**Background**

Hobby beginners want a small camera drone that goes in a jacket pocket or a school bag. We need a foldable camera quadcopter with a removable obstacle-sensing unit on top, to be sold as an outdoor toy. It joins a range that already has a 2.4 GHz handset and a phone app.

**Goals**

- Hover for 13 minutes on one battery.
- Send live pictures to a phone by Wi-Fi. The handset tilts the camera from level to straight down.
- Sense obstacles ahead, behind and on both sides. The sensing unit comes off by hand.
- Hold its place low over the ground without satellite navigation.
- Unfold by hand without tools, and stay unfolded at full throttle.
- The owner changes the battery without tools, and a broken propeller with one small hand tool.
- Motors last 200 flights.

**Constraints**

- Volume: 100,000 a year.
- Factory cost: 22 US dollars, without handset and packing.
- Take-off mass: below 250 g, the limit of the light drone class.
- Folded, with the sensing unit on: within 160 × 110 × 90 mm. Propeller blades are not counted, as the carrying case has a soft pocket for them.
- The battery charges outside the aircraft, from the range's 5 V micro-USB lead.
- Landing at 1 m/s on hard ground causes no damage.
- Use: dry weather, 0 to 40 °C, grass and paving.
- The maker is a toy-aircraft firm with press, moulding, machining, printing and electronics shops and hand assembly. Suppliers nearby offer castings, extrusions, carbon-fibre parts, springs, turned parts, wire goods, cut sheet, fasteners, motors, cells and camera modules.

**Design reasoning**

**1. What hovering costs**

I budget 175 g, so each rotor lifts 0.175 × 9.81 / 4 = 0.43 N. A 133 mm rotor needs 1.5 W for that in theory and about 3 W in practice. With motor, drive and electronics losses I allow 22 W in all. One 1.5 Ah lithium polymer cell holds 1.5 × 3.7 = 5.55 Wh, or 15 minutes, so 13 minutes leaves 14% in a warm cell.

Two cells in series would halve the current, but they need balancing and a step-up charger. The cost aim decides for one cell, charged straight from 5 V. The price is current: the motors could draw 24 A at full throttle, so the flight program must hold the total to 20 A. That limit isn't in the model yet.

**2. Rotors as large as the spacing allows**

The motors stand at x ±87 and ±88, y ∓69. Those on one side are 138 mm apart, so 133 mm rotors leave 5 mm between discs.

Brushed motors cost less, but their brushes would not last 200 flights of 13 minutes, which is 43 hours. I take 1503 brushless outrunners with direct drive. Hover needs about 5 mN m, taking 3 W at 6,000 rpm; the motor gives 8 mN m lasting and 14 at peak. Two small ball bearings carry its shaft.

Each blade turns on its own shoulder screw, 5 mm from the shaft. Spinning pulls it straight, and it can give way when it hits something. At 10,000 rpm a 1.2 g blade pulls with 0.0012 × 0.034 × 1047² = 45 N.

**3. Getting four arms past each other**

Rigid arms would measure 195 × 157 mm over the motor cups, too wide for the case. So the front arms fold 112° rearward and the rear arms 120° forward.

The rear blade hubs reach z 39, but the front arms' undersides are at z 31. With upright hinges they would collide. Lifting the front arms 10 mm would make their legs 41 mm long and the aircraft taller. Instead the rear hinges lean 6° forward, so the rear motor dips 13 mm and its hub passes under the front arm. The rear arms must fold first, with the blades turned out of the way.

This dip leaves no room for rear legs: the folded rear cup ends less than 2 mm above the floor. The aircraft therefore stands on two 31 mm front legs and two feet under the belly.

**4. A hinge that carries wires and holds itself open**

Each arm has two moulded pins, 5.2 mm in front and 6.2 mm at the rear, running greased in the two body shells. Metal pins would add parts and cost. The three motor leads, 2.4 mm across as a bundle, pass up through the bored upper pin, so folding only twists them.

I take 5 N on a front leg at landing, an estimate that may be low (see section 10). At 87 mm from the hinge this gives 435 N mm, or 54 N on each pin across their 8 mm spacing. The front arm's top thickens to 4 mm at the root for this.

A stainless leaf spring presses on the eye with about 12 N in a notch and 24 N between notches. Each notch lies 4.3° past its stop, so the leaf keeps pressing the arm on the stop. I estimate 0.03 N m there, twice a motor's peak torque. A moulded click bump would cost less, but ABS relaxes under constant load.

**5. Battery as a drawer in the tail**

The cell sits in a welded cartridge, 71 × 28.8 × 15.8 mm before its latch and grips, with its own charging board. It has 1.4 mm to swell into. The cartridge slides in from the tail between guides, which line it up before two blade contacts enter. A tongue on its lid catches 0.9 mm behind the canopy's tail wall. The cell's place toward the tail balances the camera in the nose.

**6. Camera tilt without a gimbal**

A stabilised gimbal would break the cost aim. One 2 g servo tilts the pod through a wire link between two equal 5 mm cranks. They start at 45° and end at 135°, so the link stays 45° clear of its dead centres. The pod, about 4 g with its weight at most 8 mm off the axis, needs 0.3 N mm, and a foam washer that takes up the link's play adds about 2. The servo gives 7 N mm lasting and 20 at peak. A second camera looks down for holding place.

**7. One receiver for four directions**

The turret flashes four infrared diodes in turn, and one receiver under a dome on top picks up the echoes. Four receivers would cost more. A guide post enters the canopy 3.7 mm before the three pins reach their socket, and two sloped snap hooks let go at a pull.

**8. Making it at 100,000 a year**

- Body, arms, camera and turret shells, cartridge: injection-moulded ABS, mostly 1.2 mm walls with draft. Machining or printing each shell would take far too long. The arm slots open at the canopy's rim and their sides lean 3.5°, so they need no slides.
- Rear hinge pins and eyes: 6.6° cones, so that they leave a straight mould despite the 6° lean.
- Nose lens: moulded diffusing polycarbonate.
- Blades: moulded PA6-GF30, in two hands.
- Detent leaves: stamped 301 stainless strip. Blade screws: cold-headed 23MnB4.
- Tilt link: bent stainless wire. Tilt damper: die-cut foam.
- Boards: FR4, machine-placed.
- Bought: motors and their screws, cell, servo, cameras, video module with its heat sink, switch, infrared diodes and receiver, connectors and tapping screws.

**9. Assembly and service**

1. Close the camera pod. Fit servo, foam, pod and link in the bracket, close the cheek, and screw the unit under the lower body.
2. Tape in the downward camera.
3. Screw each motor into its arm, lay the leads, and screw on the cover.
4. Set the arms in the lower bearings and push in the leaves.
5. Screw down the boards, solder the motor leads, seal the joints, connect the plugs, and press the power button on its switch.
6. Lower the canopy, with its lens, over the leads and upper pins. Drive the nose and front hinge screws from below.
7. Fit the belly cover; its screws include the two rear hinge screws.
8. Fit the blades, with matching hands on the diagonals.
9. Plug on the turret and slide in the battery.

A blade comes off with a 1.5 mm hex key. A motor change means opening the body and unsoldering three leads.

**10. Check against the brief**

- Mass below 250 g: 175 g budgeted; to be weighed.
- Folded size: met, about 137 × 98 × 77 mm against 160 × 110 × 90.
- 13 minutes of hover: not shown at 0 °C. At 22 W it takes 4.8 of the nominal 5.55 Wh. A cold cell's yield must be measured, and a larger cell fitted if it falls short.
- Camera tilt: met, 0 to 90°. The picture is not stabilised.
- Phone pictures by Wi-Fi: provided for; to be tested.
- Sensing on four sides: one diode each way; range to be tested. Removal by hand: met, the hooks let go at about 14 N.
- Holding place: to be tested.
- Unfolding without tools: met, with at most about 24 × 5 / 78 = 1.5 N at the motor, even if the leaf's whole force resisted at the eye's 5 mm radius. Staying open at full throttle: to be tested.
- Battery without tools (its latch yields at about 5 N), blade with one key: met.
- Charging outside the aircraft by micro-USB: met. At 0.4 A it takes about four hours.
- 200 flights: to be tested.
- Landing at 1 m/s: not shown. Stopping 0.0875 J with 5 N on each of four feet takes 4.4 mm of give. The true load must be worked out from the arms' stiffness and the hinges sized for it, then tested.
- Dry weather, 0 to 40 °C: to be tested. Only the soldered joints are sealed, so wet grass is a risk.
- 22 dollars: not costed; suppliers' prices must be added up before release. One cell, moulded hinge pins, one receiver and no gimbal serve it.
- Battery contacts: the flight program must hold the total current to 20 A (25 × 0.8, as contacts are commonly loaded to 80%), still over three times the 6 A of hover (22 / 3.7). At the motors' 24 A the 25 A pair would have little margin and could overheat beside the lithium cell. Before release the pair must also stay cool enough at full throttle: to be tested.
- Still open: the two belly feet stand only 22 mm apart, so the tipping angle must be worked out and the feet set wider if it is too small. Folding has a fixed order; the buyer must be asked whether beginners can live with it.

design.py (build123d, millimetres) builds the pieces and their assembly, and ends with product, the parts list, where each made piece names the folder of its shop programs. Its other words: bodies: what moves as one, the first standing still; joins: how the copies of a body hold; joints: a tree, each at 0 in the pose drawn; after: joints that move first; holds_by: the pair that keeps a setting, or hand, or load; lifted: off the floor for this move; stops: copies that meet at the end of a range; loops: pins that close a linkage; cables: drawn only; order: each copy with the way it comes from, and how far; show: about six seconds of the product at work; comes_out: pulls right out; limbs: a latch, tab or flap that bends as part of its piece; yearly: how many are made in a year; spec: the ratings, loads, sizes and flows of such a product; drives: what moves each axis; tools: tool points with their payload; balances: it walks, flies, swims or balances. Part 1 of 3:

FILE: design.py
"""Folding camera quadcopter with a plug-on obstacle turret. x is its left, y its tail, z up."""

import functools
import math

from build123d import *


# ---- Mouldings and their screws
WALL = 1.2
RIB = 1.0
DRAFT = 1.0  # degrees
FINE_DRAFT, PIN_DRAFT = 0.6, 0.55  # ribs and bosses; core pins
SHUT_OFF = 3.5  # lean of an opening's sides where the mould's halves slide past each other
LEAD_IN = 0.3  # chamfer at the mouth of a seat
SCREW_D, SCREW_HEAD, SCREW_HEAD_H = 1.7, 3.2, 1.4  # pan-head tapping screws for plastics
SHORT, MIDDLE, LONG = 5, 10, 15  # their lengths
PILOT, CLEAR, BOSS, WELL = 1.35, 1.9, 3.8, 3.8  # pilot hole, clearance hole, boss and the well round a head

# ---- Canopy: half outlines from nose to tail, as (x, y)
NOSE = [(12, -67.6), (24.2, -54), (24.9, -41), (23.4, -21), (22.3, -12.8), (12, -5.2)]
NOSE_Z, NOSE_DRAFT = 30, 2
HUMP = [(16, 19.2, 43.1), (35.5, 18.8, 42.4), (53, 15.9, 39.2)]  # z, half width, y of the tail
HUMP_FRONT, HUMP_CORNER = -16, 2.6
SHOULDER_BLEND, POD_BLEND = 1.6, 0.8
ROOF = [  # y, height of the crown, then (x, z) of the inner crease, the outer crease and the shoulder's run-out
    (-78, 39.2, (11.2, 39.0), (12.4, 38.8), (27, 37.0)),
    (-65, 43.2, (11.6, 42.9), (12.7, 42.4), (27, 39.8)),
    (-52, 46.4, (12.0, 45.8), (13.3, 44.9), (27, 42.0)),
    (-39, 48.6, (12.3, 47.9), (15.2, 46.7), (27, 43.8)),
    (-26, 50.3, (12.2, 49.6), (16.4, 48.5), (27, 43.5)),
    (-13, 51.4, (12.4, 50.7), (17.0, 49.3), (27, 40.6)),
    (0, 51.7, (13.6, 51.1), (15.4, 49.9), (27, 36.2)),
    (13, 51.7, (13.6, 51.2), (15.0, 50.2), (27, 35.4)),
    (26, 51.6, (13.4, 51.1), (14.8, 50.1), (27, 35.0)),
    (39, 51.2, (13.2, 50.8), (14.5, 49.9), (27, 34.8)),
    (52, 50.6, (13.0, 50.2), (14.3, 49.3), (27, 34.4)),
]
POD = [(14, 5.3), (28.6, 21.6), (26.2, 36), (14, 44.6)]  # housing of a rear hinge
POD_ROOF = [(12, 34.7), (20, 34.2), (30, 29.7)]  # (x, z)
PANEL = [(7, -25), (12, -19.3), (15.3, -9.5), (13.4, -2), (12.4, 46)]  # line round the top panel
PANEL_LINE = (0.5, 0.3)  # its width and depth
DECK_Z, SHELF_Z = 29.6, 16.6  # undersides of the lower body's deck and hinge shelves
DECK_TOP, SHELF_TOP = DECK_Z + WALL, 18
WAIST_TOP, WAIST_X = 35.5, 18.9
TUNNEL_FROM = 10.6  # where the walls round the battery begin
CHIN = [(-90, 37.2), (-54, 34), (-39, DECK_TOP)]  # (y, z)
SEAM = [*CHIN, (-10.2, DECK_TOP), (-9.7, WAIST_TOP), (7.4, WAIST_TOP), (8.1, 26), (10, 25), (10.8, SHELF_TOP), (70, SHELF_TOP)]
SKIRT = [(-17.5, DECK_Z + 0.3), (-11, 21.5), (2.7, 21.8), (3.6, SHELF_Z), (70, SHELF_Z)]  # lower edge of the waist
LENS_W, LENS_H, LENS_Z = 44.4, 4.8, 38.7
BUTTON_Y, BUTTON_W, BUTTON_L, BUTTON_FLANGE_Z, BUTTON_TOP = -10.3, 8.6, 5.6, 49.6, 51.5
BUTTON_PLAY, BUTTON_GAP = 0.4, 0.25  # over the flange, and round the cap
BUTTON_GRIP, BUTTON_PRESS = 2.6, 0.05  # length and interference of its seat on the switch's plunger
NOSE_SCREW, NOSE_SEAT = (19.8, -45), (32.6, 33.8)  # place, and z of its seat's faces
CHIN_VENTS, CHIN_VENT_PITCH, CHIN_VENT = 5, 2.8, (-56.2, 1.5, 12.5)  # air for the video module: y, width, length

# ---- Arms: drawn along +x to the motor's axis, with z = 0 on the underside
FRONT_MOTOR, FRONT_HEADING = (87, -69, 31), -31.5
REAR_MOTOR, REAR_HEADING = (88, 69, 16), 29.5
ARM_W, ARM_H, CUP_R = 9.6, 10.7, 9.6
MOTOR_Z = 8  # the motor's seat
FRONT_ROOT = [(-74.5, -ARM_W / 2), (-74.5, -2.4), (-75.7, -1.2), (-82.9, -1.2), (-84.5, 2.4), (-83, ARM_W / 2)]  # inner end of the beam
FRONT_WAY = [(-5, 0, 7.2), (-60, 0, 7.2), (-70, 0.5, 5), (-75, 1.4, 2.7), (-78.3, 1.5, 2.7), (-80.6, 2.8, 2.7)]  # x, y and width of the room inside, on to the hinge
REAR_WAY = [(-5, 0, 6.8), (-49, 0, 6.8), (-55, 0, 2.8), (-63, 0, 2.8), (-70, -3.5, 2.8)]
FRONT_CEILING = [(-120, 4.3), (-76.5, 4.3), (-72, 5.9), (-58, 11), (40, 11)]  # (x, z): the top thickens toward the hinge
FRONT_FOOT, REAR_FOOT = -72, -62  # from here in, an arm has its full depth, and the cover only closes the leads' channel
LUG_SIZE, SPIGOT_TOP = (6, 2.6, 2.2), 6.2  # the folded front arm's stop, and the leg's hold in the motor cup
FRONT_RAMP, FRONT_ROOT_H, RAMP_SKEW = (-67.5, -61), 8.3, 28
FRONT_RIDGE_H, FRONT_BEVEL = 11.7, 1.6
REAR_ROOT = [(-66.5, -ARM_W / 2), (-74.6, -10), (-78, -7), (-79.3, -3.4), (-78, -0.7), (-72.8, -0.7), (-71.6, 0.5), (-71.6, ARM_W / 2)]
REAR_BELLY = [(-120, 3.8), (-56.5, 3.8), (-52.5, 0), (40, 0)]  # (x, z) of the rear arm's underside
REAR_JOINT = [(x + 0.5, z + WALL) for x, z in REAR_BELLY]  # between the arm and its cover
RIDGE_FROM, RIDGE_W, RIDGE_H = -58, 4.8, 13.5
FRONT_COVER_SCREWS, REAR_COVER_SCREWS = (-16, -56), (-16, -46)
COVER_SEAT = (1.5, 2.7)  # z of the faces under a cover screw's head and against the boss
LEG = [(0, 4.5, 8.2, 8.6, 2.2), (-FRONT_MOTOR[2], 4.4, 5.2, 5.6, 1.4)]  # z, x of the middle, length, width, bevel

# ---- Folding hinges: an arm turns on two greased pins of its own, one in each shell, and its leads rise through the upper one
FRONT_HINGE, FRONT_FOLD = (19.5, -20.5, 31), 112  # middle of the eye's underside
FRONT_EYE_R, FRONT_EYE_H, FRONT_BLEND = 4.3, 5.6, 1.8  # the last rounds the corner between eye and beam
FRONT_PIN = (5.2, 2.4, 2)  # each pin's diameter, length and taper
REAR_HINGE, REAR_FOLD = (23.6, 24.8, 19.3), 120
REAR_LEAN, REAR_TAPER = 6, 6.6  # the rear motor dips under the front arm as it folds; cones, so that they leave the mould
REAR_EYE_R, REAR_EYE_H, REAR_PIN = 4.2, 6.9, (6.2, 2.3, REAR_TAPER)
HINGE_PLAY, END_PLAY = 0.1, 0.15  # round a pin, and over an eye
LEAD_D, LEAD_BORE, BELL_MOUTH = 1.1, 2.9, 0.25  # a motor's lead, 24 AWG (0.2 mm2) in thin silicone, and the bore for three of them
FRONT_OUTLET, REAR_OUTLET = 220, 150  # headings at which the leads leave the canopy's bearings
SLOT_PLAY = dict(front_open=0.05, front_shut=0.3, rear_open=0.1, rear_shut=0.05)  # at the ends of the slots
PILLAR_D, PILLAR_SOCKET, FRONT_SCREW_SEAT = 5.8, (3.7, 2.5), 31  # a pillar stops the open arm, and takes a boss of the canopy and its screw
FRONT_SOCKET_PLAY, REAR_SOCKET_PLAY = 0.15, 0.3  # the front pair locates the canopy; the rear pair allows for shrinkage
FRONT_PILLAR_Y, FRONT_STOP_TOP, REAR_PILLAR_Y, REAR_STOP_TOP = -4.3, 35.6, 2.4, 26.4  # across the arm, and its top
LEAF_L, LEAF_W, LEAF_T, LEAF_R, LEAF_BEND, LEAF_FLANK = 22, 5.6, 0.4, 1.6, 45, 0.4  # detent leaf, tempered after forming
LEAF_LEDGE, LEAF_PRELOAD, LEAF_LIFT = 0.8, 0.5, 0.4  # 12 N in a notch and 24 N on the rim, after the hinge's play
NOTCH_DEPTH, NOTCH_R, NOTCH_LIP = 0.6, 2, 1
NOTCH_LEAD = 4.3  # degrees past the stop, so that the leaf presses the arm on it with 0.03 N m, twice a motor's peak
LEAF_BUMP = (2 * LEAF_R + LEAF_T) * (1 - math.cos(math.radians(LEAF_BEND))) + LEAF_FLANK * math.sin(math.radians(LEAF_BEND))

# ---- Motors and blades
BELL_D, BELL_FROM, BELL_TOP = 18, 3, 10
MOTOR_BASE_D, MOTOR_BASE_H, MOTOR_HOLES_R, MOTOR_THREAD, MOTOR_PITCH = 14, 2.2, 5, 1.6, 0.35  # three M1.6
STATOR_D, STATOR_H, STATOR_Z, TUBE_D, SHAFT_D, BEARING_D = 15, 3, 3.7, 5.2, 1.5, 4
PIVOT_R = 5  # from the shaft to each blade's screw
HUB_D, HUB_H, HUB_WAIST, HUB_SEAT, BLADE_PLAY = 5.6, 5.2, 3, 3.4, 0.08
SHOULDER_D, BLADE_HEAD_D, BLADE_HEAD_H, BLADE_THREAD_L, BLADE_KEY, BLADE_KEY_DEPTH = 2.4, 3.6, 1.4, 2, 1.5, 1
BLADE = [  # x from the pivot, y of the leading and trailing edge, their heights, thickness
    (1, 1.9, -1.9, 3.7, 2.7, 2.0),
    (5, 3.0, -3.0, 4.5, 2.1, 1.7),
    (10, 4.8, -5.2, 5.3, 0.9, 1.5),
    (17, 6.0, -7.7, 5.7, -0.3, 1.4),
    (26, 6.2, -8.8, 5.8, -0.3, 1.3),
    (36, 5.8, -8.4, 5.8, 0.6, 1.25),
    (46, 5.1, -7.0, 5.8, 1.9, 1.2),
    (55, 4.2, -5.0, 5.8, 3.5, 1.1),
    (61.5, 3.2, -3.1, 5.8, 4.7, 1.05),
]
AEROFOIL = [(0.02, 0.39), (0.08, 0.72), (0.18, 0.93), (0.32, 0.97), (0.55, 0.86), (0.76, 0.65), (0.9, 0.44), (1, 0)]  # share of the chord, share of the thickness
BLADE_CAMBER, BLADE_TIP_R, BLADE_EDGE = 0.04, 2, 0.5  # the last is the trailing edge: the thinnest land that the mould fills
BLADE_SWING = 135.5  # to either side, until it meets the other blade
ROTORS = {"front left": (57, -1), "front right": (116, 1), "rear left": (122, 1), "rear right": (64, -1)}  # blades' line from x; +1 turns anticlockwise

# ---- Belly and battery
BELLY_X, BELLY_FRONT, BELLY_TAIL, BELLY_BEVEL = 17.5, -46.2, 42, 2
KEEL = [(-60, 7.6), (-20, 7.9), (0, 9.8), (60, 11)]  # (y, z)
BELLY_NOTCHES = [(-33, 3.6, 2), (FRONT_HINGE[1], 8.2, 2.4)]  # y, length, depth; the second clears a hinge's cup
NOTCHED = [(y + way * (length / 2 + 0.2 * up), DECK_Z - depth * (1 - up)) for y, length, depth in BELLY_NOTCHES for way, up in ((-1, 1), (-1, 0), (1, 0), (1, 1))]
BELLY_RIM = [*[(y, z - WALL) for y, z in CHIN], *NOTCHED, (-12.5, DECK_Z), (-11, 23), (6, 23), (7, SHELF_Z), (70, SHELF_Z)]
BELLY_SCREW, BELLY_SEAT = (12.3, -23.8), (9.5, 10.7)
VENTS, VENT_PITCH, VENT_W = [(-8, 14), (12, 20)], 3.2, 1.4  # y and length of each row
FOOT_AT, FOOT_TOP, FOOT_TIP = (11.2, 33), (5.6, 12), (4.2, 8)
FLOW_Y, FLOW_W, FLOW_Z, FLOW_H, FLOW_LENS = -26.4, 8, 9.5, 3.4, 5
PACK_W, PACK_FRONT, PACK_TAIL, PACK_Z, PACK_TOP, PACK_PLAY = 28.8, -21.5, 49.5, 13.6, 29.4, 0.3
PACK_BEVEL, PACK_GUIDES = 3.2, (-16, -10, -2)  # the cartridge is between guides before it meets the blades
CELL_SIZE, CELL_Y = (25, 52.5, 12), 19.2  # a 122550 pouch with its protection board; 1.4 over it to swell into
LATCH_W, LATCH_ROOT, LATCH_TOP, LATCH_T = 14, 23, 33, (2.3, 1.4)  # a tongue over the closed lid, and its thickness at root and tip
LATCH_BARB, LATCH_CATCH, LATCH_SWING, LATCH_BRACE = 41.1, 0.9, 4.4, 9  # lets go at about 5 N
GRIP_RIBS = [PACK_TAIL - 0.9 - 2.2 * k for k in range(3)]  # on the latch and under the tray
CONTACT_X, CONTACT_PITCH, CONTACT_Z, CONTACT_BLOCK = -3.5, 5, 24.6, (11, 4)
CONTACT_Y, CONTACT_BLADE, CONTACT_MOUTH = PACK_FRONT - 0.5 - RIB - CONTACT_BLOCK[1] / 2, (0.6, 8, 3), 2.4
CHARGER_SIZE, CHARGER_Z, USB_X, LAMP_X = (25.8, 11.4), 20.8, 7.3, -10.6
CHARGER_Y = PACK_FRONT + WALL + 0.2 + CHARGER_SIZE[1] / 2
USB_NOTCH = (8, 0.5)  # in the board's edge, for the lip of the micro-USB B socket: width and depth

# ---- Camera
TILT_Y, TILT_Z, TILT = -56.3, 15.8, 90
CAMERA_W, CAMERA_R, CAMERA_REACH = 24.6, 8.3, 9
FACE_W, FACE_H, FACE_T, FACE_SINK = 18.6, 12.6, 1.1, 1.2
EYE_AT, EYE_D, EYE_RING, SENSOR_WINDOWS = (4.3, 0.5), 5.6, 7.2, [((-5.5, 1.4), 2), ((-3.2, -0.6), 1.4)]
FACE_GATE = (1.2, 3)  # the face plate is gated on its back, over a window in the shell: length and width
IMAGER_W, IMAGER_L, IMAGER_FACE = 8, 4, 6.6
CAMERA_SCREWS, CAMERA_SEAT = [(-4.5, 3.9), (-4.5, -3.9)], (1.5, 2.7)  # (x, z), and y of the faces against the boss and under the head
CHEEK_X, CHEEK_OUT, CHEEK_R, DISC_OUT, DISC_R, CHEEK_TAIL = 12.6, 17.7, 8, 19.1, 6, 7
STUB_D, STUB_BORE = 5, 2.8
DAMPER_D, DAMPER_BORE, DAMPER_T, DAMPER_SQUEEZE = 12, 5.2, 3, 0.9  # a foam washer holds the pod against the play in its link, with about 2 N mm
RIBBON_T, RIBBON_SLOT, RIBBON_Z = 0.2, (7, 1.6), 2.9  # the cameras' flat leads are 5 wide; a slot for one, and its height on the pod
HOUSING_X, HOUSING_Y, HOUSING_Z = 15.9, (BELLY_FRONT, -30.6), (10.3, DECK_Z)
BAR_Y, BAR_Z, BRACKET_SCREW_X = -43.4, (13.4, 26.6), 6
SERVO_SIZE, SERVO_AXIS, SERVO_TOP = (14.3, 8.2, 16.2), 4.1, 10.3
CRANK_R, CRANK_ANGLE, LINK_L, LINK_D, LINK_X, LINK_LEG, LINK_BEND = 5, 45, 19, 1, 13.8, 3.2, 1.5
SERVO_Y, SERVO_END = TILT_Y + LINK_L, SERVO_SIZE[0] - SERVO_TOP
CRANK_Y, CRANK_Z = CRANK_R * math.cos(math.radians(CRANK_ANGLE)), CRANK_R * math.sin(math.radians(CRANK_ANGLE))

# ---- Turret: drawn round its own middle, at its height over the floor
TURRET_Y, TURRET_FLOOR = -28.8, 46.8
NECK = [(TURRET_FLOOR, 17.6, 25.8), (49.4, 17.5, 25.7), (55.5, 14, 21.4)]  # z, width, length
HOOK_X, HOOK_Y, HOOK_W, HOOK_CATCH, HOOK_FACE = 4.1, 2.4, 5.5, 0.65, 25  # the foot's two snap hooks
GUIDE_SIZE, GUIDE_TIP, GUIDE_POINT, GUIDE_SLEEVE = (3.6, 4.6), 37.6, 2.4, 3  # a post that finds the canopy before the pins find their socket
STEM, CRADLE_Z, CRADLE_TOP, CRADLE_W, CRADLE_L = (11.4, 19.6), 60.5, 67.3, 22.6, 25.2
TAB_L, TAB_TOP, TAB_OUT, TAB_SLIT = 11, 71, 0.5, (-3.4, 0.8, 3)  # the last: y, width, height
TONGUE_W, TONGUE_TOP = 9, 63.3  # of the cradle, in a notch at each end of the cap
HEAD_W, HEAD_L, HEAD_TOP, HEAD_CORNER, HEAD_RIM = 19.6, 25.2, 74.4, 2.8, 64.4
TURRET_EYE_Z, TURRET_EYE_D, DOME_D, DOME_TOP = 67.2, 3.2, 5, 77.4
RECESS, TURRET_EYE_RING, SIDE_PANEL = 0.3, 4.6, (68.9, 20.8, 2.6)  # depth of the sunk details; z, length and height of the one in the cap's side
LIGHT_WELL, SADDLE_Y = (3.25, -4.2, 3.2), 9  # half width and ends of the wall that shuts the receiver off from the diodes
TURRET_BOARD, TURRET_BOARD_Z = (16.6, 21.4), 63.2
HEAD_SCREWS, HEAD_SEAT, NECK_SCREWS = [(6.4, 8.2), (-6.4, -8.2)], 62, [(0, 7), (0, -7)]
PIN_PITCH, PIN_W, PLUG_Y, SOCKET_H = 2.54, 0.64, -3.2, 8.5  # 2.54 mm pin header
EMITTER_L, EMITTER_LEGS = 4.5, 0.7
EMITTERS = [(0, HEAD_W / 2), (90, HEAD_L / 2 - WALL - 0.2), (180, HEAD_W / 2), (270, HEAD_L / 2 - WALL - 0.2)]  # heading, distance to the diode's tip

# ---- Boards
BOARD_T, BOARD_HOLE, BOARD_CORNER = 1.0, 2.0, 1.0
MAIN_OUTLINE, MAIN_Z = [(12.4, -36.5), (12.4, -8), (15.5, -6.6), (15.5, 28.2), (14.2, 30), (14.2, 36.5)], 34.2
MAIN_SCREWS = [(8.8, -33), (12, 33)]
MOTOR_PADS = {"front": [(13.9, y) for y in (5.6, 9.6, 13.6)], "rear": [(13.9, y) for y in (19, 23, 27)]}
PLUGS = {"Servo": (3, 9.9, -6.6), "Light": (2, 11.2, -0.2), "Video": (4, -9.9, -5.6)}  # JST SH, top entry: pins, x, y
ANTENNA_PAD = (-10.6, -27.6)
SWITCH_H, SWITCH_TRAVEL, PLUNGER_D = 7, 0.25, 3.5
LIGHT_OUTLINE, LIGHT_Z = [(10.4, -64.2), (20.4, -53), (20.4, -48.2), (17.6, -47.2), (12.8, -47.2), (12.8, -55.6), (10.8, -57.6)], 37.2
LIGHT_SCREW, LIGHT_PADS = (16.2, -50.4), [(7, -59), (9.4, -59)]
VIDEO_SIZE, VIDEO_Y, VIDEO_Z, VIDEO_SCREWS = (23, 17), -48, 36.8, [(8.8, -53.5), (-8.8, -53.5)]
VIDEO_SHIELD, VIDEO_SOCKET_PITCH, SINK_SIZE = (-2.5, 11, 10, 1.8), 6.8, (12, 3)  # y, width, length and height of the shield
LEAD_WINDOW = (8.6, -37.8, 7, 4)  # way through the deck for the servo's leads: x, y, width, length
FLOW_WINDOW, CAMERA_WINDOW = (0, -29.4, *RIBBON_SLOT), (5.4, -47.8, *RIBBON_SLOT)  # and for the flat leads


# ---- Shapes that the pieces are built from
def lean(height, degrees):
    return abs(height) * math.tan(math.radians(degrees))


def both(half):
    """The whole outline, anticlockwise, from its left half."""
    return [*half, *[(-x, y) for x, y in reversed(half)]]


def pair(*places):
    return [(side * x, y) for x, y in places for side in (1, -1)]


def rect(x0, x1, y0, y1):
    return [(x0, y0), (x1, y0), (x1, y1), (x0, y1)]


def around(x, y, width, length):
    return rect(x - width / 2, x + width / 2, y - length / 2, y + length / 2)


def bevelled(x, y, width, length, bevel):
    half = [(width / 2 - bevel, -length / 2), (width / 2, bevel - length / 2), (width / 2, length / 2 - bevel), (width / 2 - bevel, length / 2)]
    return [(x + a, y + b) for a, b in both(half)]


def inset(points, by):
    """An outline with all its edges moved inward."""
    turn = math.copysign(1, sum(a[0] * b[1] - a[1] * b[0] for a, b in zip(points, points[1:] + points[:1])))
    moved = []
    for before, here, after in zip(points[-1:] + points[:-1], points, points[1:] + points[:1]):
        m, n = ((Vector(b) - Vector(a)).normalized().cross(Vector(0, 0, -turn)) for a, b in ((before, here), (here, after)))
        corner = Vector(here) + (m + n) * (by / (1 + m.dot(n)))
        moved.append((corner.X, corner.Y))
    return moved


def stack(layers, plane=Plane.XY):
    """A solid through outlines (height over the plane, points, corner radius), straight from one to the next."""
    with BuildPart() as solid:
        for height, points, corner in layers:
            with BuildSketch(plane.offset(height)) as layer:
                with BuildLine():
                    Polyline(*points, close=True)
                make_face()
                if corner:
                    fillet(layer.vertices(), corner)
        loft(ruled=True)
    return solid.part


def prism(points, start, end, draft=0, corner=0, plane=Plane.XY):
    """The outline at start, drawn to end; a positive draft narrows it on the way."""
    if not draft:
        with BuildPart() as solid:
            with BuildSketch(plane.offset(start)) as outline:
                with BuildLine():
                    Polyline(*points, close=True)
                make_face()
                if corner:
                    fillet(outline.vertices(), corner)
            extrude(amount=end - start, dir=plane.z_dir)
        return solid.part
    by = lean(end - start, draft)
    return stack([(start, points, corner), (end, inset(points, by), corner and max(corner - by, 0.2))], plane)


def peg(at, start, end, d, draft=0, plane=Plane.XY):
    """A round boss or hole of diameter d at start; a positive draft narrows it toward end."""
    base = Plane(plane.from_local_coords((*at, start)), plane.x_dir, plane.z_dir * math.copysign(1, end - start))
    if not draft:
        return Solid.make_cylinder(d / 2, abs(end - start), base)
    return Solid.make_cone(d / 2, d / 2 - lean(end - start, draft), abs(end - start), base)


def stack_of_cones(layers):
    """A round solid through layers (z, diameter)."""
    with BuildPart() as solid:
        with BuildSketch(Plane.XZ):
            Polygon((0, layers[0][0]), *[(d / 2, z) for z, d in layers], (0, layers[-1][0]), align=None)
        revolve(axis=Axis.Z)
    return solid.part


def oval(layers, y=0, plane=Plane.XY):
    """A round-ended solid through layers (height, width, length)."""
    with BuildPart() as solid:
        for height, width, length in layers:
            with BuildSketch(plane.offset(height)):
                with Locations((0, y)):
                    SlotOverall(max(width, length), min(width, length), rotation=90 if length > width else 0)
        loft(ruled=True)
    return solid.part


def under(line, rise=0, plane=Plane.YZ):
    """All that lies below a line in the side view."""
    return prism([(line[0][0], -60), (line[-1][0], -60), *[(a, z + rise) for a, z in reversed(line)]], -70, 70, plane=plane)


def height(line, at):
    (a, za), (b, zb) = next(step for step in zip(line, line[1:]) if step[1][0] >= at)
    return za + (zb - za) * (at - a) / (b - a)


def flipped(solid):
    return solid.mirror(Plane.YZ)


FORWARD = Plane((0, 0, 0), (1, 0, 0), (0, -1, 0))  # sketches in x and z, heights toward the nose

# ---- Where the arms stand
FRONT_ARM = Pos(*FRONT_MOTOR) * Rot(0, 0, FRONT_HEADING)
REAR_ARM = Pos(*REAR_MOTOR) * Rot(0, 0, REAR_HEADING)
FRONT_PIVOT = Pos(*FRONT_HINGE)
REAR_PIVOT = Pos(*REAR_HINGE) * Rot(REAR_LEAN, 0, 0)
FRONT_EYE = Plane(FRONT_ARM.inverse() * FRONT_PIVOT)
REAR_EYE = Plane(REAR_ARM.inverse() * REAR_PIVOT)
LEAF_BACK = LEAF_LIFT + LEAF_PRELOAD - LEAF_BUMP
FRONT_LEAF = FRONT_PIVOT * Pos(LEAF_BACK - FRONT_EYE_R, 0, FRONT_EYE_H / 2) * Rot(0, 0, -90)
REAR_LEAF = REAR_PIVOT * Pos(-REAR_EYE_R, 0, 0) * Rot(0, -REAR_TAPER, 0) * Pos(LEAF_BACK, 0, REAR_EYE_H / 2) * Rot(0, 0, -90)


def right(place, flip="y"):
    """The place on the right side that answers one on the left, for a piece mirrored in its own x or y."""
    plane = Plane(place)
    origin, x_dir, z_dir = (Vector(-v.X, v.Y, v.Z) for v in (plane.origin, plane.x_dir, plane.z_dir))
    return Plane(origin, x_dir if flip == "y" else -x_dir, z_dir).location


def swung(pivot, angle):
    return pivot * Rot(0, 0, angle) * pivot.inverse()


def plan(place, x, y, z=0):
    return tuple(Plane(place).from_local_coords((x, y, z)))[:2]


FRONT_SCREW = plan(FRONT_ARM, FRONT_ROOT[0][0] - PILLAR_D / 2 - 0.15, FRONT_PILLAR_Y)
REAR_SCREW = plan(REAR_ARM, REAR_ROOT[-1][0] - PILLAR_D / 2 - 0.15, REAR_PILLAR_Y)
FRONT_BORE, REAR_BORE = plan(FRONT_EYE.location, 0, 0), plan(REAR_EYE.location, 0, 0, REAR_EYE_H / 2)  # in the arms


# ---- Hinges
def hinge_pin(d, length, taper):
    tip = d - 2 * lean(length - LEAD_IN, taper)
    return stack_of_cones([(0, d), (length - LEAD_IN, tip), (length, tip - 2 * LEAD_IN)])


def hinge_bearing(d, length, taper):
    """The room for a pin."""
    mouth, neck = d + 2 * HINGE_PLAY + 2 * LEAD_IN, END_PLAY + LEAD_IN
    return stack_of_cones([(0, mouth), *[(z, d + 2 * HINGE_PLAY - 2 * lean(z, taper)) for z in (neck, length + 0.2)]])


def bearing_boss(pin):
    return pin[0] + 2 * HINGE_PLAY + 2 * WALL


def lead_outlet(at, heading, low):
    """The room over an upper pin, and a slit by which the canopy's bearing comes down over the leads."""
    slit = Pos(*at) * Rot(0, 0, heading) * prism(rect(0, 5.4, -LEAD_BORE / 2, LEAD_BORE / 2), low, 52, FINE_DRAFT)
    return (slit + peg(at, low, 52, LEAD_BORE + 1.1, FINE_DRAFT)) & skin(WALL + 0.02)


# ---- Body
@functools.cache
def roof(depth=0.0):
    """All that lies under the canopy's top, or under a surface so much further in."""
    with BuildPart() as solid:
        for y, crown, *creases in ROOF:
            side = [(x - 0.45 * depth, z - 1.05 * depth) for x, z in creases] + [(creases[-1][0] - 0.45 * depth, 5)]
            with BuildSketch(FORWARD.offset(-y)):
                with BuildLine():
                    Polyline(*both(side))
                    ThreePointArc(side[0], (0, crown - 1.05 * depth), (-side[0][0], side[0][1]))
                make_face()
        loft()
    return solid.part


def blended(walls):
    """Walls whose top edge is rounded over, to a smooth surface just above the canopy's top."""
    with BuildPart() as over:
        for y, crown, inner, outer, edge in ROOF:
            side = [(x, height([outer, edge], x) + 0.15) for x in (edge[0], 22, outer[0] + 3)] + [(inner[0], inner[1] + 0.3)]
            with BuildSketch(FORWARD.offset(-y)):
                with BuildLine():
                    Spline(*side, (0, crown + 0.3), *[(-x, z) for x, z in reversed(side)])
                    Polyline(side[0], *both([(edge[0], 5)]), (-edge[0], side[0][1]))
                make_face()
        loft()
    with BuildPart() as solid:
        add(walls & over.part)
        fillet(solid.faces().sort_by(Axis.Z)[-1].edges(), SHOULDER_BLEND)
    return solid.part


def nose(depth=0.0):
    return prism(inset(both(NOSE), depth), NOSE_Z - depth, 54, NOSE_DRAFT, max(2.6 - depth, 1))


@functools.cache
def skin(depth=0.0):
    """The canopy as one solid; with a depth, the room inside it."""
    top = [(x, z - 1.1 * depth) for x, z in POD_ROOF]
    if depth:  # eased where the leads turn up into the hump
        top[:1] = [(WAIST_X - depth - 1, top[0][1] + 1.1), (WAIST_X - depth + 0.8, height(top, WAIST_X))]
    with BuildPart() as pod:
        add(prism(inset(POD, depth), HUMP[0][0], 36, DRAFT))
        add(under([(0, top[0][1]), *top], plane=FORWARD), mode=Mode.INTERSECT)
        if not depth:
            rims = [e for e in pod.edges() if e.center().Z > SHELF_TOP and e.center().X > POD[0][0] + 1]
            fillet([e for e in rims if e.bounding_box().size.X > 0.1], POD_BLEND)
        add(prism(rect(0, 40, 0, HUMP[1][2] - 0.6 - depth), 0, 40), mode=Mode.INTERSECT)
    hump = stack([(z, rect(depth - x, x - depth, HUMP_FRONT, y - depth), HUMP_CORNER - depth) for z, x, y in HUMP])
    with BuildPart() as solid:
        add([hump, nose(depth)] if depth else [blended(hump), blended(nose())])
        add(roof(depth), mode=Mode.INTERSECT)
        add([pod.part, flipped(pod.part)])
    return solid.part


def lens_window(play=0.0):
    return oval([(52, LENS_W + play, LENS_H + play), (90, LENS_W + play, LENS_H + play)], LENS_Z, FORWARD)


def front_slot():
    """The room that a front arm sweeps."""
    shut = swung(FRONT_PIVOT, FRONT_FOLD) * FRONT_ARM
    ahead, behind = -ARM_W / 2 - SLOT_PLAY["front_open"], ARM_W / 2 + SLOT_PLAY["front_shut"]
    window = plan(shut, -77.6, behind)
    outline = [plan(FRONT_ARM, -77, ahead), plan(FRONT_ARM, -58, ahead), (34, -6), plan(shut, -68, behind), window, (18, window[1])]
    return prism(inset(outline, 0.1), FRONT_MOTOR[2] + FRONT_ROOT_H + 0.25, DECK_TOP - 1, -SHUT_OFF)


def rear_slot():
    """The room that a rear arm sweeps; its front end stops the folded arm."""
    shut, z = swung(REAR_PIVOT, -REAR_FOLD) * REAR_ARM, ARM_H - 1
    flare = [plan(shut, x, y - SLOT_PLAY["rear_shut"], z) for x, y in REAR_ROOT[:2]]
    behind = [plan(REAR_ARM, x, ARM_W / 2 + SLOT_PLAY["rear_open"] + 0.1) for x in (-60, -75.5)]
    outline = [flare[1], flare[0], (38, flare[0][1]), *behind]
    room = prism(inset(outline, -lean(REAR_STOP_TOP - SHELF_TOP - 1, SHUT_OFF)), SHELF_TOP - 1, 30, SHUT_OFF)
    return room & prism(around(0, 0, 60, 60), -20, REAR_EYE_H + 0.3, plane=Plane(REAR_PIVOT))


def turret_recess(by=0.0):
    (z, width, length), top = NECK[0], 54
    return oval([(z - by, width + 2 * by, length + 2 * by), (top, width + 2 * by + 0.5, length + 2 * by + 0.5)], TURRET_Y)


def button_hole():
    hole = around(0, BUTTON_Y, BUTTON_W + 2 * BUTTON_GAP, BUTTON_L + 2 * BUTTON_GAP)
    return stack([(BUTTON_FLANGE_Z - 0.1, inset(hole, -0.5), 1.9), (BUTTON_FLANGE_Z + 0.4, hole, 1.4), (54, hole, 1.4)])


def guide_hole():
    """The sleeve's bore for the turret's post, with a funnel."""
    hole = around(0, TURRET_Y + HOOK_Y, GUIDE_SIZE[0] + 0.2, GUIDE_SIZE[1] + 0.2)
    return stack([(TURRET_FLOOR - GUIDE_SLEEVE - 0.1, hole, 0), (TURRET_FLOOR - 0.4, hole, 0), (TURRET_FLOOR + 0.1, inset(hole, -0.4), 0)])


def plug_slot():
    return prism(around(0, TURRET_Y + PLUG_Y, 3 * PIN_PITCH + 0.8, PIN_PITCH + 0.8), TURRET_FLOOR - 2 * WALL, TURRET_FLOOR + 1, corner=0.4)


def hook_slots():
    slot = rect(HOOK_X, HOOK_X + 2, TURRET_Y + HOOK_Y - HOOK_W / 2 - 0.2, TURRET_Y + HOOK_Y + HOOK_W / 2 + 0.2)
    return [prism([(side * x, y) for x, y in slot], TURRET_FLOOR - 2 * WALL, TURRET_FLOOR + 1, corner=0.2) for side in (1, -1)]


def tunnel(by=0.0, end=60):
    """The battery's way through the tail, or with by its walls' outside."""
    return prism(rect(-PACK_W / 2 - PACK_PLAY - by, PACK_W / 2 + PACK_PLAY + by, TUNNEL_FROM if by else 0, end), DECK_Z + by, SHELF_Z - (by == 0), -FINE_DRAFT)


def battery_mouth(by, start, end):
    """The canopy's opening round the battery's tunnel; its sides lean for the mould."""
    half, top = PACK_W / 2 + PACK_PLAY + by, DECK_Z + by
    return prism(both([(half + lean(top - SHELF_Z, SHUT_OFF), SHELF_Z), (half, top)]), -start, -end, plane=FORWARD)


def latch_way(low, top):
    """The room that the battery's latch slides into."""
    return prism(rect(-LATCH_W / 2 - 0.4, LATCH_W / 2 + 0.4, LATCH_ROOT - LATCH_BRACE - 0.6, 60), low, top, corner=0.4)


def canopy_openings():
    """The slots of the four arms and the battery's mouth, all open toward the rim."""
    post = peg(FRONT_HINGE[:2], FRONT_HINGE[2] + FRONT_EYE_H + END_PLAY, 42, bearing_boss(FRONT_PIN) - 0.1, -FINE_DRAFT)
    slots = [front_slot() - post, rear_slot()]
    return [*slots, *map(flipped, slots), (battery_mouth(WALL + 0.1, 0, 60) + latch_way(DECK_Z, LATCH_TOP + 0.2)) & prism(rect(-20, 20, 38, 50), 0, 40)]


def make_canopy():
    (x, y, z), socket_d, socket_depth = FRONT_HINGE, *PILLAR_SOCKET
    over_eye, over_root, rear_top = z + FRONT_EYE_H + END_PLAY, z + FRONT_ROOT_H + 0.3, plan(REAR_PIVOT, 0, 0, REAR_EYE_H + 1)
    with BuildPart() as inside:  # bosses and ribs of the left side
        add(peg((x, y), over_eye, 52, bearing_boss(FRONT_PIN), -FINE_DRAFT))
        add(prism(rect(x - 5.8, x, y + 0.6, y + 0.6 + RIB), over_eye + 0.05, 52, -FINE_DRAFT))  # keeps the leaf down
        add(prism(rect(x - 2.4, 25, y + 2.9, y + 2.9 + WALL), over_root, 52, -FINE_DRAFT))  # tie the bearing to the side
        add(prism(rect(x - 2.2, x - 1, y + 2.9, -9), over_eye + 0.05, 52, -FINE_DRAFT))  # and to the waist
        add(prism(rect(20.2, 21.4, -14.8, -12.4), DECK_TOP, 48, -FINE_DRAFT))  # stiffens the slot's end
        for at, foot, d, web in ((NOSE_SCREW, NOSE_SEAT[1], BOSS, NOSE_SEAT[1] + 1.5), (FRONT_SCREW, FRONT_STOP_TOP - socket_depth, socket_d - FRONT_SOCKET_PLAY, over_root)):
            add(peg(at, foot, 52, d, -FINE_DRAFT))
            add(prism(rect(at[0], 25, at[1] - RIB / 2, at[1] + RIB / 2), web, 50, -FINE_DRAFT))
        add(peg(rear_top, 24, 36, bearing_boss(REAR_PIN), -FINE_DRAFT) - peg((0, 0), -9, REAR_EYE_H + END_PLAY, 14, plane=Plane(REAR_PIVOT)))
        add(peg(REAR_SCREW, REAR_STOP_TOP - socket_depth, 36, socket_d - REAR_SOCKET_PLAY, -FINE_DRAFT))
        add(prism(around(REAR_SCREW[0] + 0.4, REAR_SCREW[1] - 1.4, WALL, 11), REAR_STOP_TOP + 1.6, 36, -FINE_DRAFT))  # joins the boss to the bearing and to the wall
        keeper = Plane(REAR_LEAF).from_local_coords((4 - LEAF_L / 2, 0, LEAF_W / 2 + 0.3))
        add(prism(around(keeper.X, keeper.Y, 1.8, RIB), keeper.Z, 46, -FINE_DRAFT))  # keeps the leaf down
        add(skin(WALL / 2), mode=Mode.INTERSECT)
    bearings = [
        FRONT_PIVOT * Pos(0, 0, FRONT_EYE_H) * hinge_bearing(*FRONT_PIN), lead_outlet((x, y), FRONT_OUTLET, over_eye - 1),
        REAR_PIVOT * Pos(0, 0, REAR_EYE_H) * hinge_bearing(*REAR_PIN), lead_outlet(rear_top, REAR_OUTLET, 24),
    ]
    with BuildPart() as canopy:
        add(skin())
        add(skin(WALL), mode=Mode.SUBTRACT)
        add(under(SEAM), mode=Mode.SUBTRACT)
        add(canopy_openings(), mode=Mode.SUBTRACT)
        add([inside.part, flipped(inside.part)])
        add([*bearings, *map(flipped, bearings)], mode=Mode.SUBTRACT)
        add(turret_recess(WALL) & roof(WALL / 2))
        add(prism(around(0, TURRET_Y + HOOK_Y, GUIDE_SIZE[0] + 0.2 + 2 * RIB, GUIDE_SIZE[1] + 0.2 + 2 * RIB), TURRET_FLOOR - GUIDE_SLEEVE, TURRET_FLOOR - WALL / 2, corner=RIB))
        add(prism(around(0, BUTTON_Y, BUTTON_W + 3.2, BUTTON_L + 3.2), BUTTON_FLANGE_Z, 52, corner=2.7) & roof(WALL / 2))  # the button's collar
        add([turret_recess(), plug_slot(), guide_hole(), *hook_slots(), button_hole(), lens_window(0.15)], mode=Mode.SUBTRACT)
        width, depth = PANEL_LINE
        line = prism(both(PANEL), 44, 54) - prism(inset(both(PANEL), width), 43, 55) - turret_recess(0.6)
        add(line - roof(depth) - prism(rect(-20, 20, 38.9, 50), 40, 60), mode=Mode.SUBTRACT)
        for place, foot in ((FRONT_SCREW, FRONT_STOP_TOP - socket_depth), (NOSE_SCREW, NOSE_SEAT[1])):
            add([peg(at, foot - 0.1, 50, PILOT + 0.04, PIN_DRAFT) & roof(WALL) for at in pair(place)], mode=Mode.SUBTRACT)
        for at in pair(REAR_SCREW):
            add(peg(at, REAR_STOP_TOP - socket_depth - 0.1, SHELF_Z - WALL + LONG + 0.6, PILOT), mode=Mode.SUBTRACT)
    return canopy.part


def leaf_seats(place, floor, back, flare):
    """Two posts that carry the ends of a detent leaf. They stand higher than the eye, so that the leaf is in them before it bends."""
    plane, half, low, rim, top = Plane(place), LEAF_L / 2 + 0.1, -LEAF_W / 2, LEAF_W / 2 + 0.8, LEAF_W / 2 + 1.3
    with BuildPart() as seats:
        for end in (1, -1):
            x, inner, z = plane.from_local_coords((end * (LEAF_L / 2 - LEAF_LEDGE), 0, 0))
            outer = plan(place, end * (half + RIB + 0.1 + lean(top - low, flare)), 0, top * (end > 0))[1]
            add(prism(rect(back, x + 0.5, inner, outer), floor, z + top, FINE_DRAFT))
        layers = [(low, 0), (rim, 0.07), (top + 1, 0.9)]  # height, and how far the back wall gives way
        add(stack([(z, rect(-half - lean(z - low, flare), half + lean(z - low, flare), -LEAF_T - out, 3), 0) for z, out in layers], plane), mode=Mode.SUBTRACT)
    return seats.part


def pillar(arm, face, across, floor, top):
    """A pillar with the flat that an open arm's root bears on."""
    middle = face - PILLAR_D / 2 - 0.15
    flat = [plan(arm, x, y) for x, y in rect(middle, face - 0.02, across - 1.6, across + 1.6)]
    return peg(plan(arm, middle, across), floor, top, PILLAR_D, FINE_DRAFT) + prism(flat, floor, top, FINE_DRAFT)


def contact_pocket(by=0.0):
    """The pocket that hangs from the deck round the battery's plug, and takes its push and pull; with by, its outside."""
    snug = inset(around(CONTACT_X, CONTACT_Y, *CONTACT_BLOCK), -0.05 - by)
    levels = [(FLOW_Z + FLOW_H + WALL * (by == 0), 0), (DECK_TOP - LEAD_IN, 0), *[(DECK_TOP + 0.1, LEAD_IN + 0.1)] * (by == 0)]
    return stack([(z, inset(snug, (CONTACT_Z - z) * math.tan(math.radians(PIN_DRAFT)) - out), 0.3 + by) for z, out in levels])


def blade_way():
    """The way by which the plug's blades come down."""
    low, half, tip = CONTACT_Z - CONTACT_BLADE[2] / 2 - 0.3, CONTACT_PITCH / 2 + 0.55, CONTACT_Y + CONTACT_BLOCK[1] / 2 + CONTACT_BLADE[1] + 0.3
    layers = [(low, PACK_FRONT), (DECK_Z - 0.2, tip), (DECK_TOP + 0.2, tip + 0.1)]
    return stack([(z, rect(CONTACT_X - half - lean(z - low, SHUT_OFF), CONTACT_X + half + lean(z - low, SHUT_OFF), CONTACT_Y, y), 0) for z, y in layers])


def make_lower_body():
    floor = [*CHIN, (70, DECK_TOP)]
    with BuildPart() as side:  # the left side's features
        waist = stack([(z, rect(WAIST_X - WALL - 0.1 + by, WAIST_X - by, SKIRT[0][0] + 0.5, 12), 0) for z, by in ((SHELF_Z, 0.15), (DECK_Z + WALL / 2, 0), (WAIST_TOP, 0.07))])
        add((waist & under(SEAM)) - under(SKIRT))
        add(prism(POD, SHELF_Z, SHELF_TOP) & prism(rect(15, 40, TUNNEL_FROM, HUMP[1][2] + 0.4), 0, 30))  # hinge shelf
        add(prism(rect(15, WAIST_X + 0.2, TUNNEL_FROM, HUMP[1][2] - 0.4), SHELF_Z, SHELF_TOP))
        for (x, y, z), pin, place, parting in ((FRONT_HINGE, FRONT_PIN, FRONT_PIVOT, DECK_Z + WALL / 2), (REAR_HINGE, REAR_PIN, REAR_PIVOT, SHELF_Z + WALL / 2)):  # cups of the lower pins
            cup = peg((x, y), parting, z + 1, bearing_boss(pin) - 0.2, FINE_DRAFT) + peg((x, y), parting, z - pin[1] - 0.2 - WALL, bearing_boss(pin) - 0.2, FINE_DRAFT)
            add(cup - peg((0, 0), -HINGE_PLAY / 2, 9, 12, plane=Plane(place)))
        add(pillar(FRONT_ARM, FRONT_ROOT[0][0], FRONT_PILLAR_Y, DECK_TOP - 0.5, FRONT_STOP_TOP))
        add(pillar(REAR_ARM, REAR_ROOT[-1][0], REAR_PILLAR_Y, SHELF_TOP - 0.5, REAR_STOP_TOP))
        add(prism(rect(15.4, REAR_SCREW[0] - 1, REAR_SCREW[1] + 1.4, REAR_SCREW[1] + 1.4 + WALL), SHELF_TOP - 0.5, REAR_STOP_TOP - 0.3, FINE_DRAFT))  # its brace
        add(leaf_seats(FRONT_LEAF, DECK_TOP - 0.5, MAIN_OUTLINE[0][0] + 0.3, FINE_DRAFT))
        add(leaf_seats(REAR_LEAF, SHELF_TOP - 0.5, 15.4, REAR_TAPER) & skin(WALL + 0.15))
        for end, reach in ((-1, FRONT_SCREW[0] - 2), (1, 14)):  # braces of the front leaf's posts, under the main board
            add(prism(around((MAIN_SCREWS[0][0] + reach) / 2, FRONT_HINGE[1] + end * (LEAF_L / 2 + 0.75), reach - MAIN_SCREWS[0][0], WALL), DECK_TOP - 0.5, MAIN_Z - 0.4, FINE_DRAFT))
        add(peg(NOSE_SCREW, DECK_Z, NOSE_SEAT[1], WELL + 2 * RIB) - under(floor, -0.3))
        lip = prism(inset(both(NOSE), WALL + 0.3), 30, 38) - prism(inset(both(NOSE), WALL + 0.3 + RIB), 29, 39)
        lip &= prism(rect(0, 30, -52.5, -48), 29, 39) + prism(rect(0, 30, -42, -37.5), 29, 39)
        add((lip & under(floor, 1.2)) - under(floor, -0.5))  # locates the canopy
        for at, top in (*[(at, MAIN_Z) for at in MAIN_SCREWS], (LIGHT_SCREW, LIGHT_Z), (VIDEO_SCREWS[0], VIDEO_Z)):
            add(peg(at, top, DECK_Z, BOSS, -FINE_DRAFT) - under(floor, -0.5))
        add(peg((BRACKET_SCREW_X, BAR_Y), DECK_Z, DECK_TOP + 1.2, WELL + 2 * RIB) & under(floor, -0.3))
        add(peg(BELLY_SCREW, BELLY_SEAT[1], DECK_Z + 0.5, BOSS - 0.2, -FINE_DRAFT))  # also the battery's stop
        add(prism(rect(4, 8, -64.9, -63.7), 34.6, LIGHT_Z))  # keeps the lens in and carries the light board
        add(prism(rect(13.2, 15, 2, 3.2), DECK_TOP - 0.5, MAIN_Z, FINE_DRAFT))  # under the main board's middle
    with BuildPart() as body:
        add(prism(inset(both(NOSE), 0.25), 28, 38, corner=2.4))
        add(prism(rect(0.4 - WAIST_X, WAIST_X - 0.4, -14, 7.2), 28, 38))
        add(under(floor), mode=Mode.INTERSECT)
        add(under(floor, -WALL), mode=Mode.SUBTRACT)
        add(tunnel(WALL, HUMP[1][2]) + prism(rect(-15.5, 15.5, 6, TUNNEL_FROM + 0.6), DECK_Z, DECK_TOP))
        add(battery_mouth(WALL, HUMP[1][2] - WALL, HUMP[1][2]))  # fills the canopy's opening
        add([side.part, flipped(side.part)])
        add(peg((1, BUTTON_Y), MAIN_Z, DECK_Z + 0.5, 2.4, -FINE_DRAFT))  # backs the main board under the switch
        add(tunnel(), mode=Mode.SUBTRACT)
        add(contact_pocket(RIB))
        add(prism(around(0.9 - BELLY_SCREW[0] + RIB, BELLY_SCREW[1] - 0.4, 2, 2.6), FLOW_Z + FLOW_H, DECK_Z + 0.3, -FINE_DRAFT))  # joins it to the boss beside it
        add(prism(around(-FLOW_W / 2 - 0.1 - RIB / 2, CONTACT_Y, RIB, 4), FLOW_Z + FLOW_H + 0.3, FLOW_Z + FLOW_H - 1.6))  # locates the flow camera under the pocket
        add([contact_pocket(), blade_way(), latch_way(DECK_Z - 0.2, DECK_TOP + 0.2)], mode=Mode.SUBTRACT)
        vents = [((k - CHIN_VENTS // 2) * CHIN_VENT_PITCH, *CHIN_VENT) for k in range(CHIN_VENTS)]
        for window in (LEAD_WINDOW, FLOW_WINDOW, CAMERA_WINDOW, *vents):
            add(prism(around(*window), DECK_Z - 0.2, LIGHT_Z, corner=0.5), mode=Mode.SUBTRACT)
        for place, pin in ((FRONT_PIVOT, FRONT_PIN), (REAR_PIVOT, REAR_PIN)):
            bearing = place * Rot(180, 0, 0) * hinge_bearing(*pin)
            add([bearing, flipped(bearing)], mode=Mode.SUBTRACT)
        socket_d, socket_depth = PILLAR_SOCKET
        for place, start, top in ((FRONT_SCREW, DECK_Z, FRONT_STOP_TOP), (REAR_SCREW, SHELF_Z, REAR_STOP_TOP)):
            socket = stack_of_cones([(top - socket_depth, socket_d), (top - LEAD_IN, socket_d + 0.05), (top + 0.01, socket_d + 0.05 + 2 * LEAD_IN)])
            for at in pair(place):
                add([peg(at, start - 0.1, top, CLEAR, -0.7), Pos(*at) * socket], mode=Mode.SUBTRACT)
        for at in pair(NOSE_SCREW, (BRACKET_SCREW_X, BAR_Y)):
            add(peg(at, DECK_Z - 0.1, 40, CLEAR), mode=Mode.SUBTRACT)
        for place, seat, mouth in (((BRACKET_SCREW_X, BAR_Y), DECK_TOP, 40), (NOSE_SCREW, NOSE_SEAT[0], 28), (FRONT_SCREW, FRONT_SCREW_SEAT, 28)):
            add([peg(at, seat, mouth, WELL) for at in pair(place)], mode=Mode.SUBTRACT)
        for at in pair(*MAIN_SCREWS, LIGHT_SCREW, VIDEO_SCREWS[0]):
            add(peg(at, LIGHT_Z + 0.1, DECK_Z - 0.1, PILOT + 0.06, PIN_DRAFT), mode=Mode.SUBTRACT)
        for at in pair(BELLY_SCREW):
            add(peg(at, BELLY_SEAT[1] - 0.1, BELLY_SEAT[0] + SHORT + 0.8, PILOT + 0.04, PIN_DRAFT), mode=Mode.SUBTRACT)
            add(peg(at, DECK_TOP + 0.1, BELLY_SEAT[0] + SHORT + 0.8 + WALL, BOSS - 2 * RIB, PIN_DRAFT), mode=Mode.SUBTRACT)  # cored from above
    return body.part


def trough(depth=0.0, front=BELLY_FRONT, tail=BELLY_TAIL):
    """The belly's outside, or what lies so much further in."""
    layers = []
    for y in (front, *[y for y, z in KEEL[1:-1]], tail):
        low, x, bevel = height(KEEL, y) + depth, BELLY_X - depth, BELLY_BEVEL - 0.6 * depth
        foot = x - lean(DECK_Z - low - bevel, DRAFT)
        layers.append((-y, both([(foot - bevel, low), (foot, low + bevel), (x + lean(40 - DECK_Z, DRAFT), 40)]), 0.8))
    return stack(layers, FORWARD)

def make_belly_cover():
    with BuildPart() as side:  # the left side's features
        add(prism(rect(7.4, 8.4, -16, BELLY_TAIL - 1), PACK_Z - 0.1, 8, -FINE_DRAFT))  # battery rail
        for y in PACK_GUIDES:
            add(prism(rect(PACK_W / 2 + PACK_PLAY, BELLY_X, y - RIB / 2, y + RIB / 2), 22, 8, -FINE_DRAFT))  # battery guide
        add(peg(BELLY_SCREW, BELLY_SEAT[1], 7, WELL + 2 * RIB))
        add(trough(WALL / 2), mode=Mode.INTERSECT)
        add(prism(rect(BELLY_X - 1, REAR_SCREW[0], REAR_SCREW[1] - 2.8, REAR_SCREW[1] + 2.8), SHELF_Z - WALL, SHELF_Z) + peg(REAR_SCREW, SHELF_Z - WALL, SHELF_Z, 5.6))  # ear for the hinge screw
    with BuildPart() as belly:
        add(trough())
        add(under(BELLY_RIM), mode=Mode.INTERSECT)
        feet = [stack([(11, around(*at, *FOOT_TOP), 2), (0, around(*at, *FOOT_TIP), 1.8)]) for at in pair(FOOT_AT)]
        add(feet)
        add(trough(WALL, BELLY_FRONT - 1, BELLY_TAIL + 1), mode=Mode.SUBTRACT)
        add([side.part, flipped(side.part)])
        for at in pair(FOOT_AT):
            add(stack([(13, inset(around(*at, *FOOT_TOP), WALL - 0.1), 0.9), (WALL + 0.3, inset(around(*at, *FOOT_TIP), WALL - 0.05), 0.7)]), mode=Mode.SUBTRACT)
        for y, length in VENTS:
            for k in range(-1, 2):
                add(prism(around(k * VENT_PITCH * 1.4, y, VENT_W + 0.6, length), 5, 13, corner=0.6), mode=Mode.SUBTRACT)
            for x in (11, -11):
                add(prism(around(x, y, VENT_W, length), 5, 13, corner=0.6), mode=Mode.SUBTRACT)
        add(peg((0, FLOW_Y), FLOW_Z, 6, FLOW_LENS + 0.4, -25), mode=Mode.SUBTRACT)
        for at in pair(BELLY_SCREW):
            add([peg(at, 5, BELLY_SEAT[0], WELL), peg(at, 5, 12, CLEAR)], mode=Mode.SUBTRACT)
        for at in pair(REAR_SCREW):
            add(peg(at, 14, 18, CLEAR), mode=Mode.SUBTRACT)
    return belly.part


def make_nose_lens():
    with BuildPart() as lens:
        add(lens_window() & nose(-0.15))
        add(prism(rect(-19, 19, -70, -50), LENS_Z - LENS_H / 2 - 0.8, LENS_Z - 1) & nose(WALL + 0.08))  # flange behind the canopy's wall
        add(nose(WALL + 1.1), mode=Mode.SUBTRACT)
        add(prism(rect(-30, 30, -54.6, 0), 30, 50), mode=Mode.SUBTRACT)
    return lens.part


def make_power_button():
    seat, flange = MAIN_Z + BOARD_T + SWITCH_H, BUTTON_FLANGE_Z - BUTTON_PLAY
    mouth, bore = seat - BUTTON_GRIP, PLUNGER_D - BUTTON_PRESS
    with BuildPart() as button:
        with BuildSketch(Plane.XY.offset(flange)):
            RectangleRounded(BUTTON_W, BUTTON_L, 1.15)
        extrude(amount=BUTTON_TOP - flange)
        chamfer(button.edges().group_by(Axis.Z)[-1], LEAD_IN)
        with BuildSketch(Plane.XY.offset(flange)):
            RectangleRounded(BUTTON_W + 2, BUTTON_L + 2, 2)
        extrude(amount=-RIB)
        add(peg((0, 0), mouth, flange - 0.5, PLUNGER_D + 2 * RIB, -FINE_DRAFT))  # the stem is pressed on the switch's plunger
        add(stack_of_cones([(mouth, bore + 2 * LEAD_IN), (mouth + LEAD_IN, bore), (seat, bore), (seat, bore - 1), (BUTTON_TOP - 1.6, bore - 1.2)]), mode=Mode.SUBTRACT)
    return button.part


# ---- Arms and rotors
def motor_holes():
    return [(MOTOR_HOLES_R * math.cos(math.radians(a)), MOTOR_HOLES_R * math.sin(math.radians(a))) for a in (0, 120, 240)]


def beam(root, start, end, draft):
    """Plan of an arm with its motor cup."""
    return prism([(0, ARM_W / 2), *reversed(root), (0, -ARM_W / 2)], start, end, draft) + peg((0, 0), start, end, 2 * CUP_R, draft)


def channel(way, bore):
    """Outline of the room in an arm, which narrows to a channel and ends in the hinge's bore."""
    way = [*way, (*bore, way[-1][2] - 0.1)]
    places = [Vector(x, y) for x, y, width in way]
    normals = [(b - a).normalized().cross(Vector(0, 0, 1)) for a, b in zip(places, places[1:])]
    mitres = [(m + n) * (width / 2 / (1 + m.dot(n))) for m, n, (x, y, width) in zip(normals[:1] + normals, normals + normals[-1:], way)]
    return [tuple(p + out)[:2] for p, out in zip(places, mitres)] + [tuple(p - out)[:2] for p, out in zip(places[::-1], mitres[::-1])]


def inboard(x):
    """All that lies between a place on an arm and the body."""
    return prism(rect(-95, x, -20, 20), -9, 20)


def fit_out(shell, room, screws, top):
    """Hollows an arm and gives it the motor's seat and the cover's bosses."""
    with BuildPart() as arm:
        add(shell)
        add(room - peg((0, 0), MOTOR_Z - WALL, 20, 2 * CUP_R - 0.2, -DRAFT), mode=Mode.SUBTRACT)
        add(peg((0, 0), MOTOR_Z, 20, 2 * (CUP_R - WALL - 0.1), -DRAFT), mode=Mode.SUBTRACT)
        for x in screws:
            add(peg((x, 0), COVER_SEAT[1], 20, BOSS - 0.3, -FINE_DRAFT) & shell)
            add(peg((x, 0), COVER_SEAT[1] - 0.1, top - WALL, PILOT + 0.04, PIN_DRAFT), mode=Mode.SUBTRACT)
        for at in motor_holes():
            add(peg(at, 0, MOTOR_Z + 1, MOTOR_THREAD + 0.2), mode=Mode.SUBTRACT)
        add(peg((0, 0), 0, MOTOR_Z + 1, 4), mode=Mode.SUBTRACT)
        add(prism(rect(-8, -5, -2, 2), MOTOR_Z - WALL - 1, MOTOR_Z + 1, corner=0.5), mode=Mode.SUBTRACT)  # way for the leads
    return arm.part


def hinge_eye(layers, pin, fold):
    """An eye through layers (z, radius), with its pins and the detent's two notches, whose lips are rounded."""
    past = math.copysign(NOTCH_LEAD, fold)
    with BuildPart() as eye:
        for z, radius in layers:
            with BuildSketch(Plane.XY.offset(z)) as rim:
                Circle(radius)
                for heading in (180 + past, 180 - fold - past):
                    with PolarLocations(radius + NOTCH_R - NOTCH_DEPTH, 1, heading):
                        Circle(NOTCH_R, mode=Mode.SUBTRACT)
                fillet([v for v in rim.vertices() if v.X < radius - 0.01], NOTCH_LIP)
        loft(ruled=True)
        add([Rot(180, 0, 0) * hinge_pin(*pin), Pos(0, 0, layers[-1][0]) * hinge_pin(*pin)])
    return eye.part


def leaf_ramp(eye, top, radius):
    """A ramp at the top of the open notch, which bends the leaf as it is pushed down."""
    return peg((LEAF_LIFT - radius - NOTCH_R, 0), top - 1.2, top + 0.01, 2 * NOTCH_R - 0.1, -27, eye)


def lead_bore(at, low, top):
    """The bore through a hinge's pins."""
    neck = LEAD_BORE - 2 * lean(top - low, PIN_DRAFT)
    return Pos(*at) * stack_of_cones([(low - 1, LEAD_BORE), (top - BELL_MOUTH, neck), (top + 0.5, neck + 2 * BELL_MOUTH + 1)])


def front_top(rise=0.0):
    line = [(-120, FRONT_ROOT_H), (FRONT_RAMP[0], FRONT_ROOT_H), (FRONT_RAMP[1], FRONT_RIDGE_H + 0.1), (40, FRONT_RIDGE_H + 0.1)]
    skew = Pos(FRONT_RAMP[0], 0, 0) * Rot(0, 0, -RAMP_SKEW) * Pos(-FRONT_RAMP[0], 0, 0)
    return skew * under(line, rise, FORWARD)


def front_bevels(depth=0.0):
    """What the two bevels take off the top of a front arm, or off the room inside it."""
    corner = ARM_W / 2 + FRONT_RIDGE_H - FRONT_BEVEL - 1.45 * depth
    wedge = prism([(corner - 14, 14), (corner - 6, 6), (corner - 6, 14)], FRONT_RAMP[0] - 2, 0, plane=Plane.YZ) - peg((0, 0), WALL, 20, 2 * CUP_R + 0.02, DRAFT)
    return [wedge, wedge.mirror(Plane.XZ)]


def eye_blend():
    """The fillet between a front arm's eye and the back of its beam."""
    (x, y), sunk = FRONT_BORE, FRONT_BLEND - 0.1
    middle = (x + math.sqrt((FRONT_EYE_R + sunk) ** 2 - (ARM_W / 2 + sunk - y) ** 2), ARM_W / 2 + sunk)
    rounds = [peg(middle, WALL, end, 2 * FRONT_BLEND, -DRAFT) for end in (-1, FRONT_EYE_H + 1)]
    return prism([(x, y), (x, ARM_W / 2 - 0.5), (middle[0], ARM_W / 2 - 0.5), middle], 0, FRONT_EYE_H) - rounds
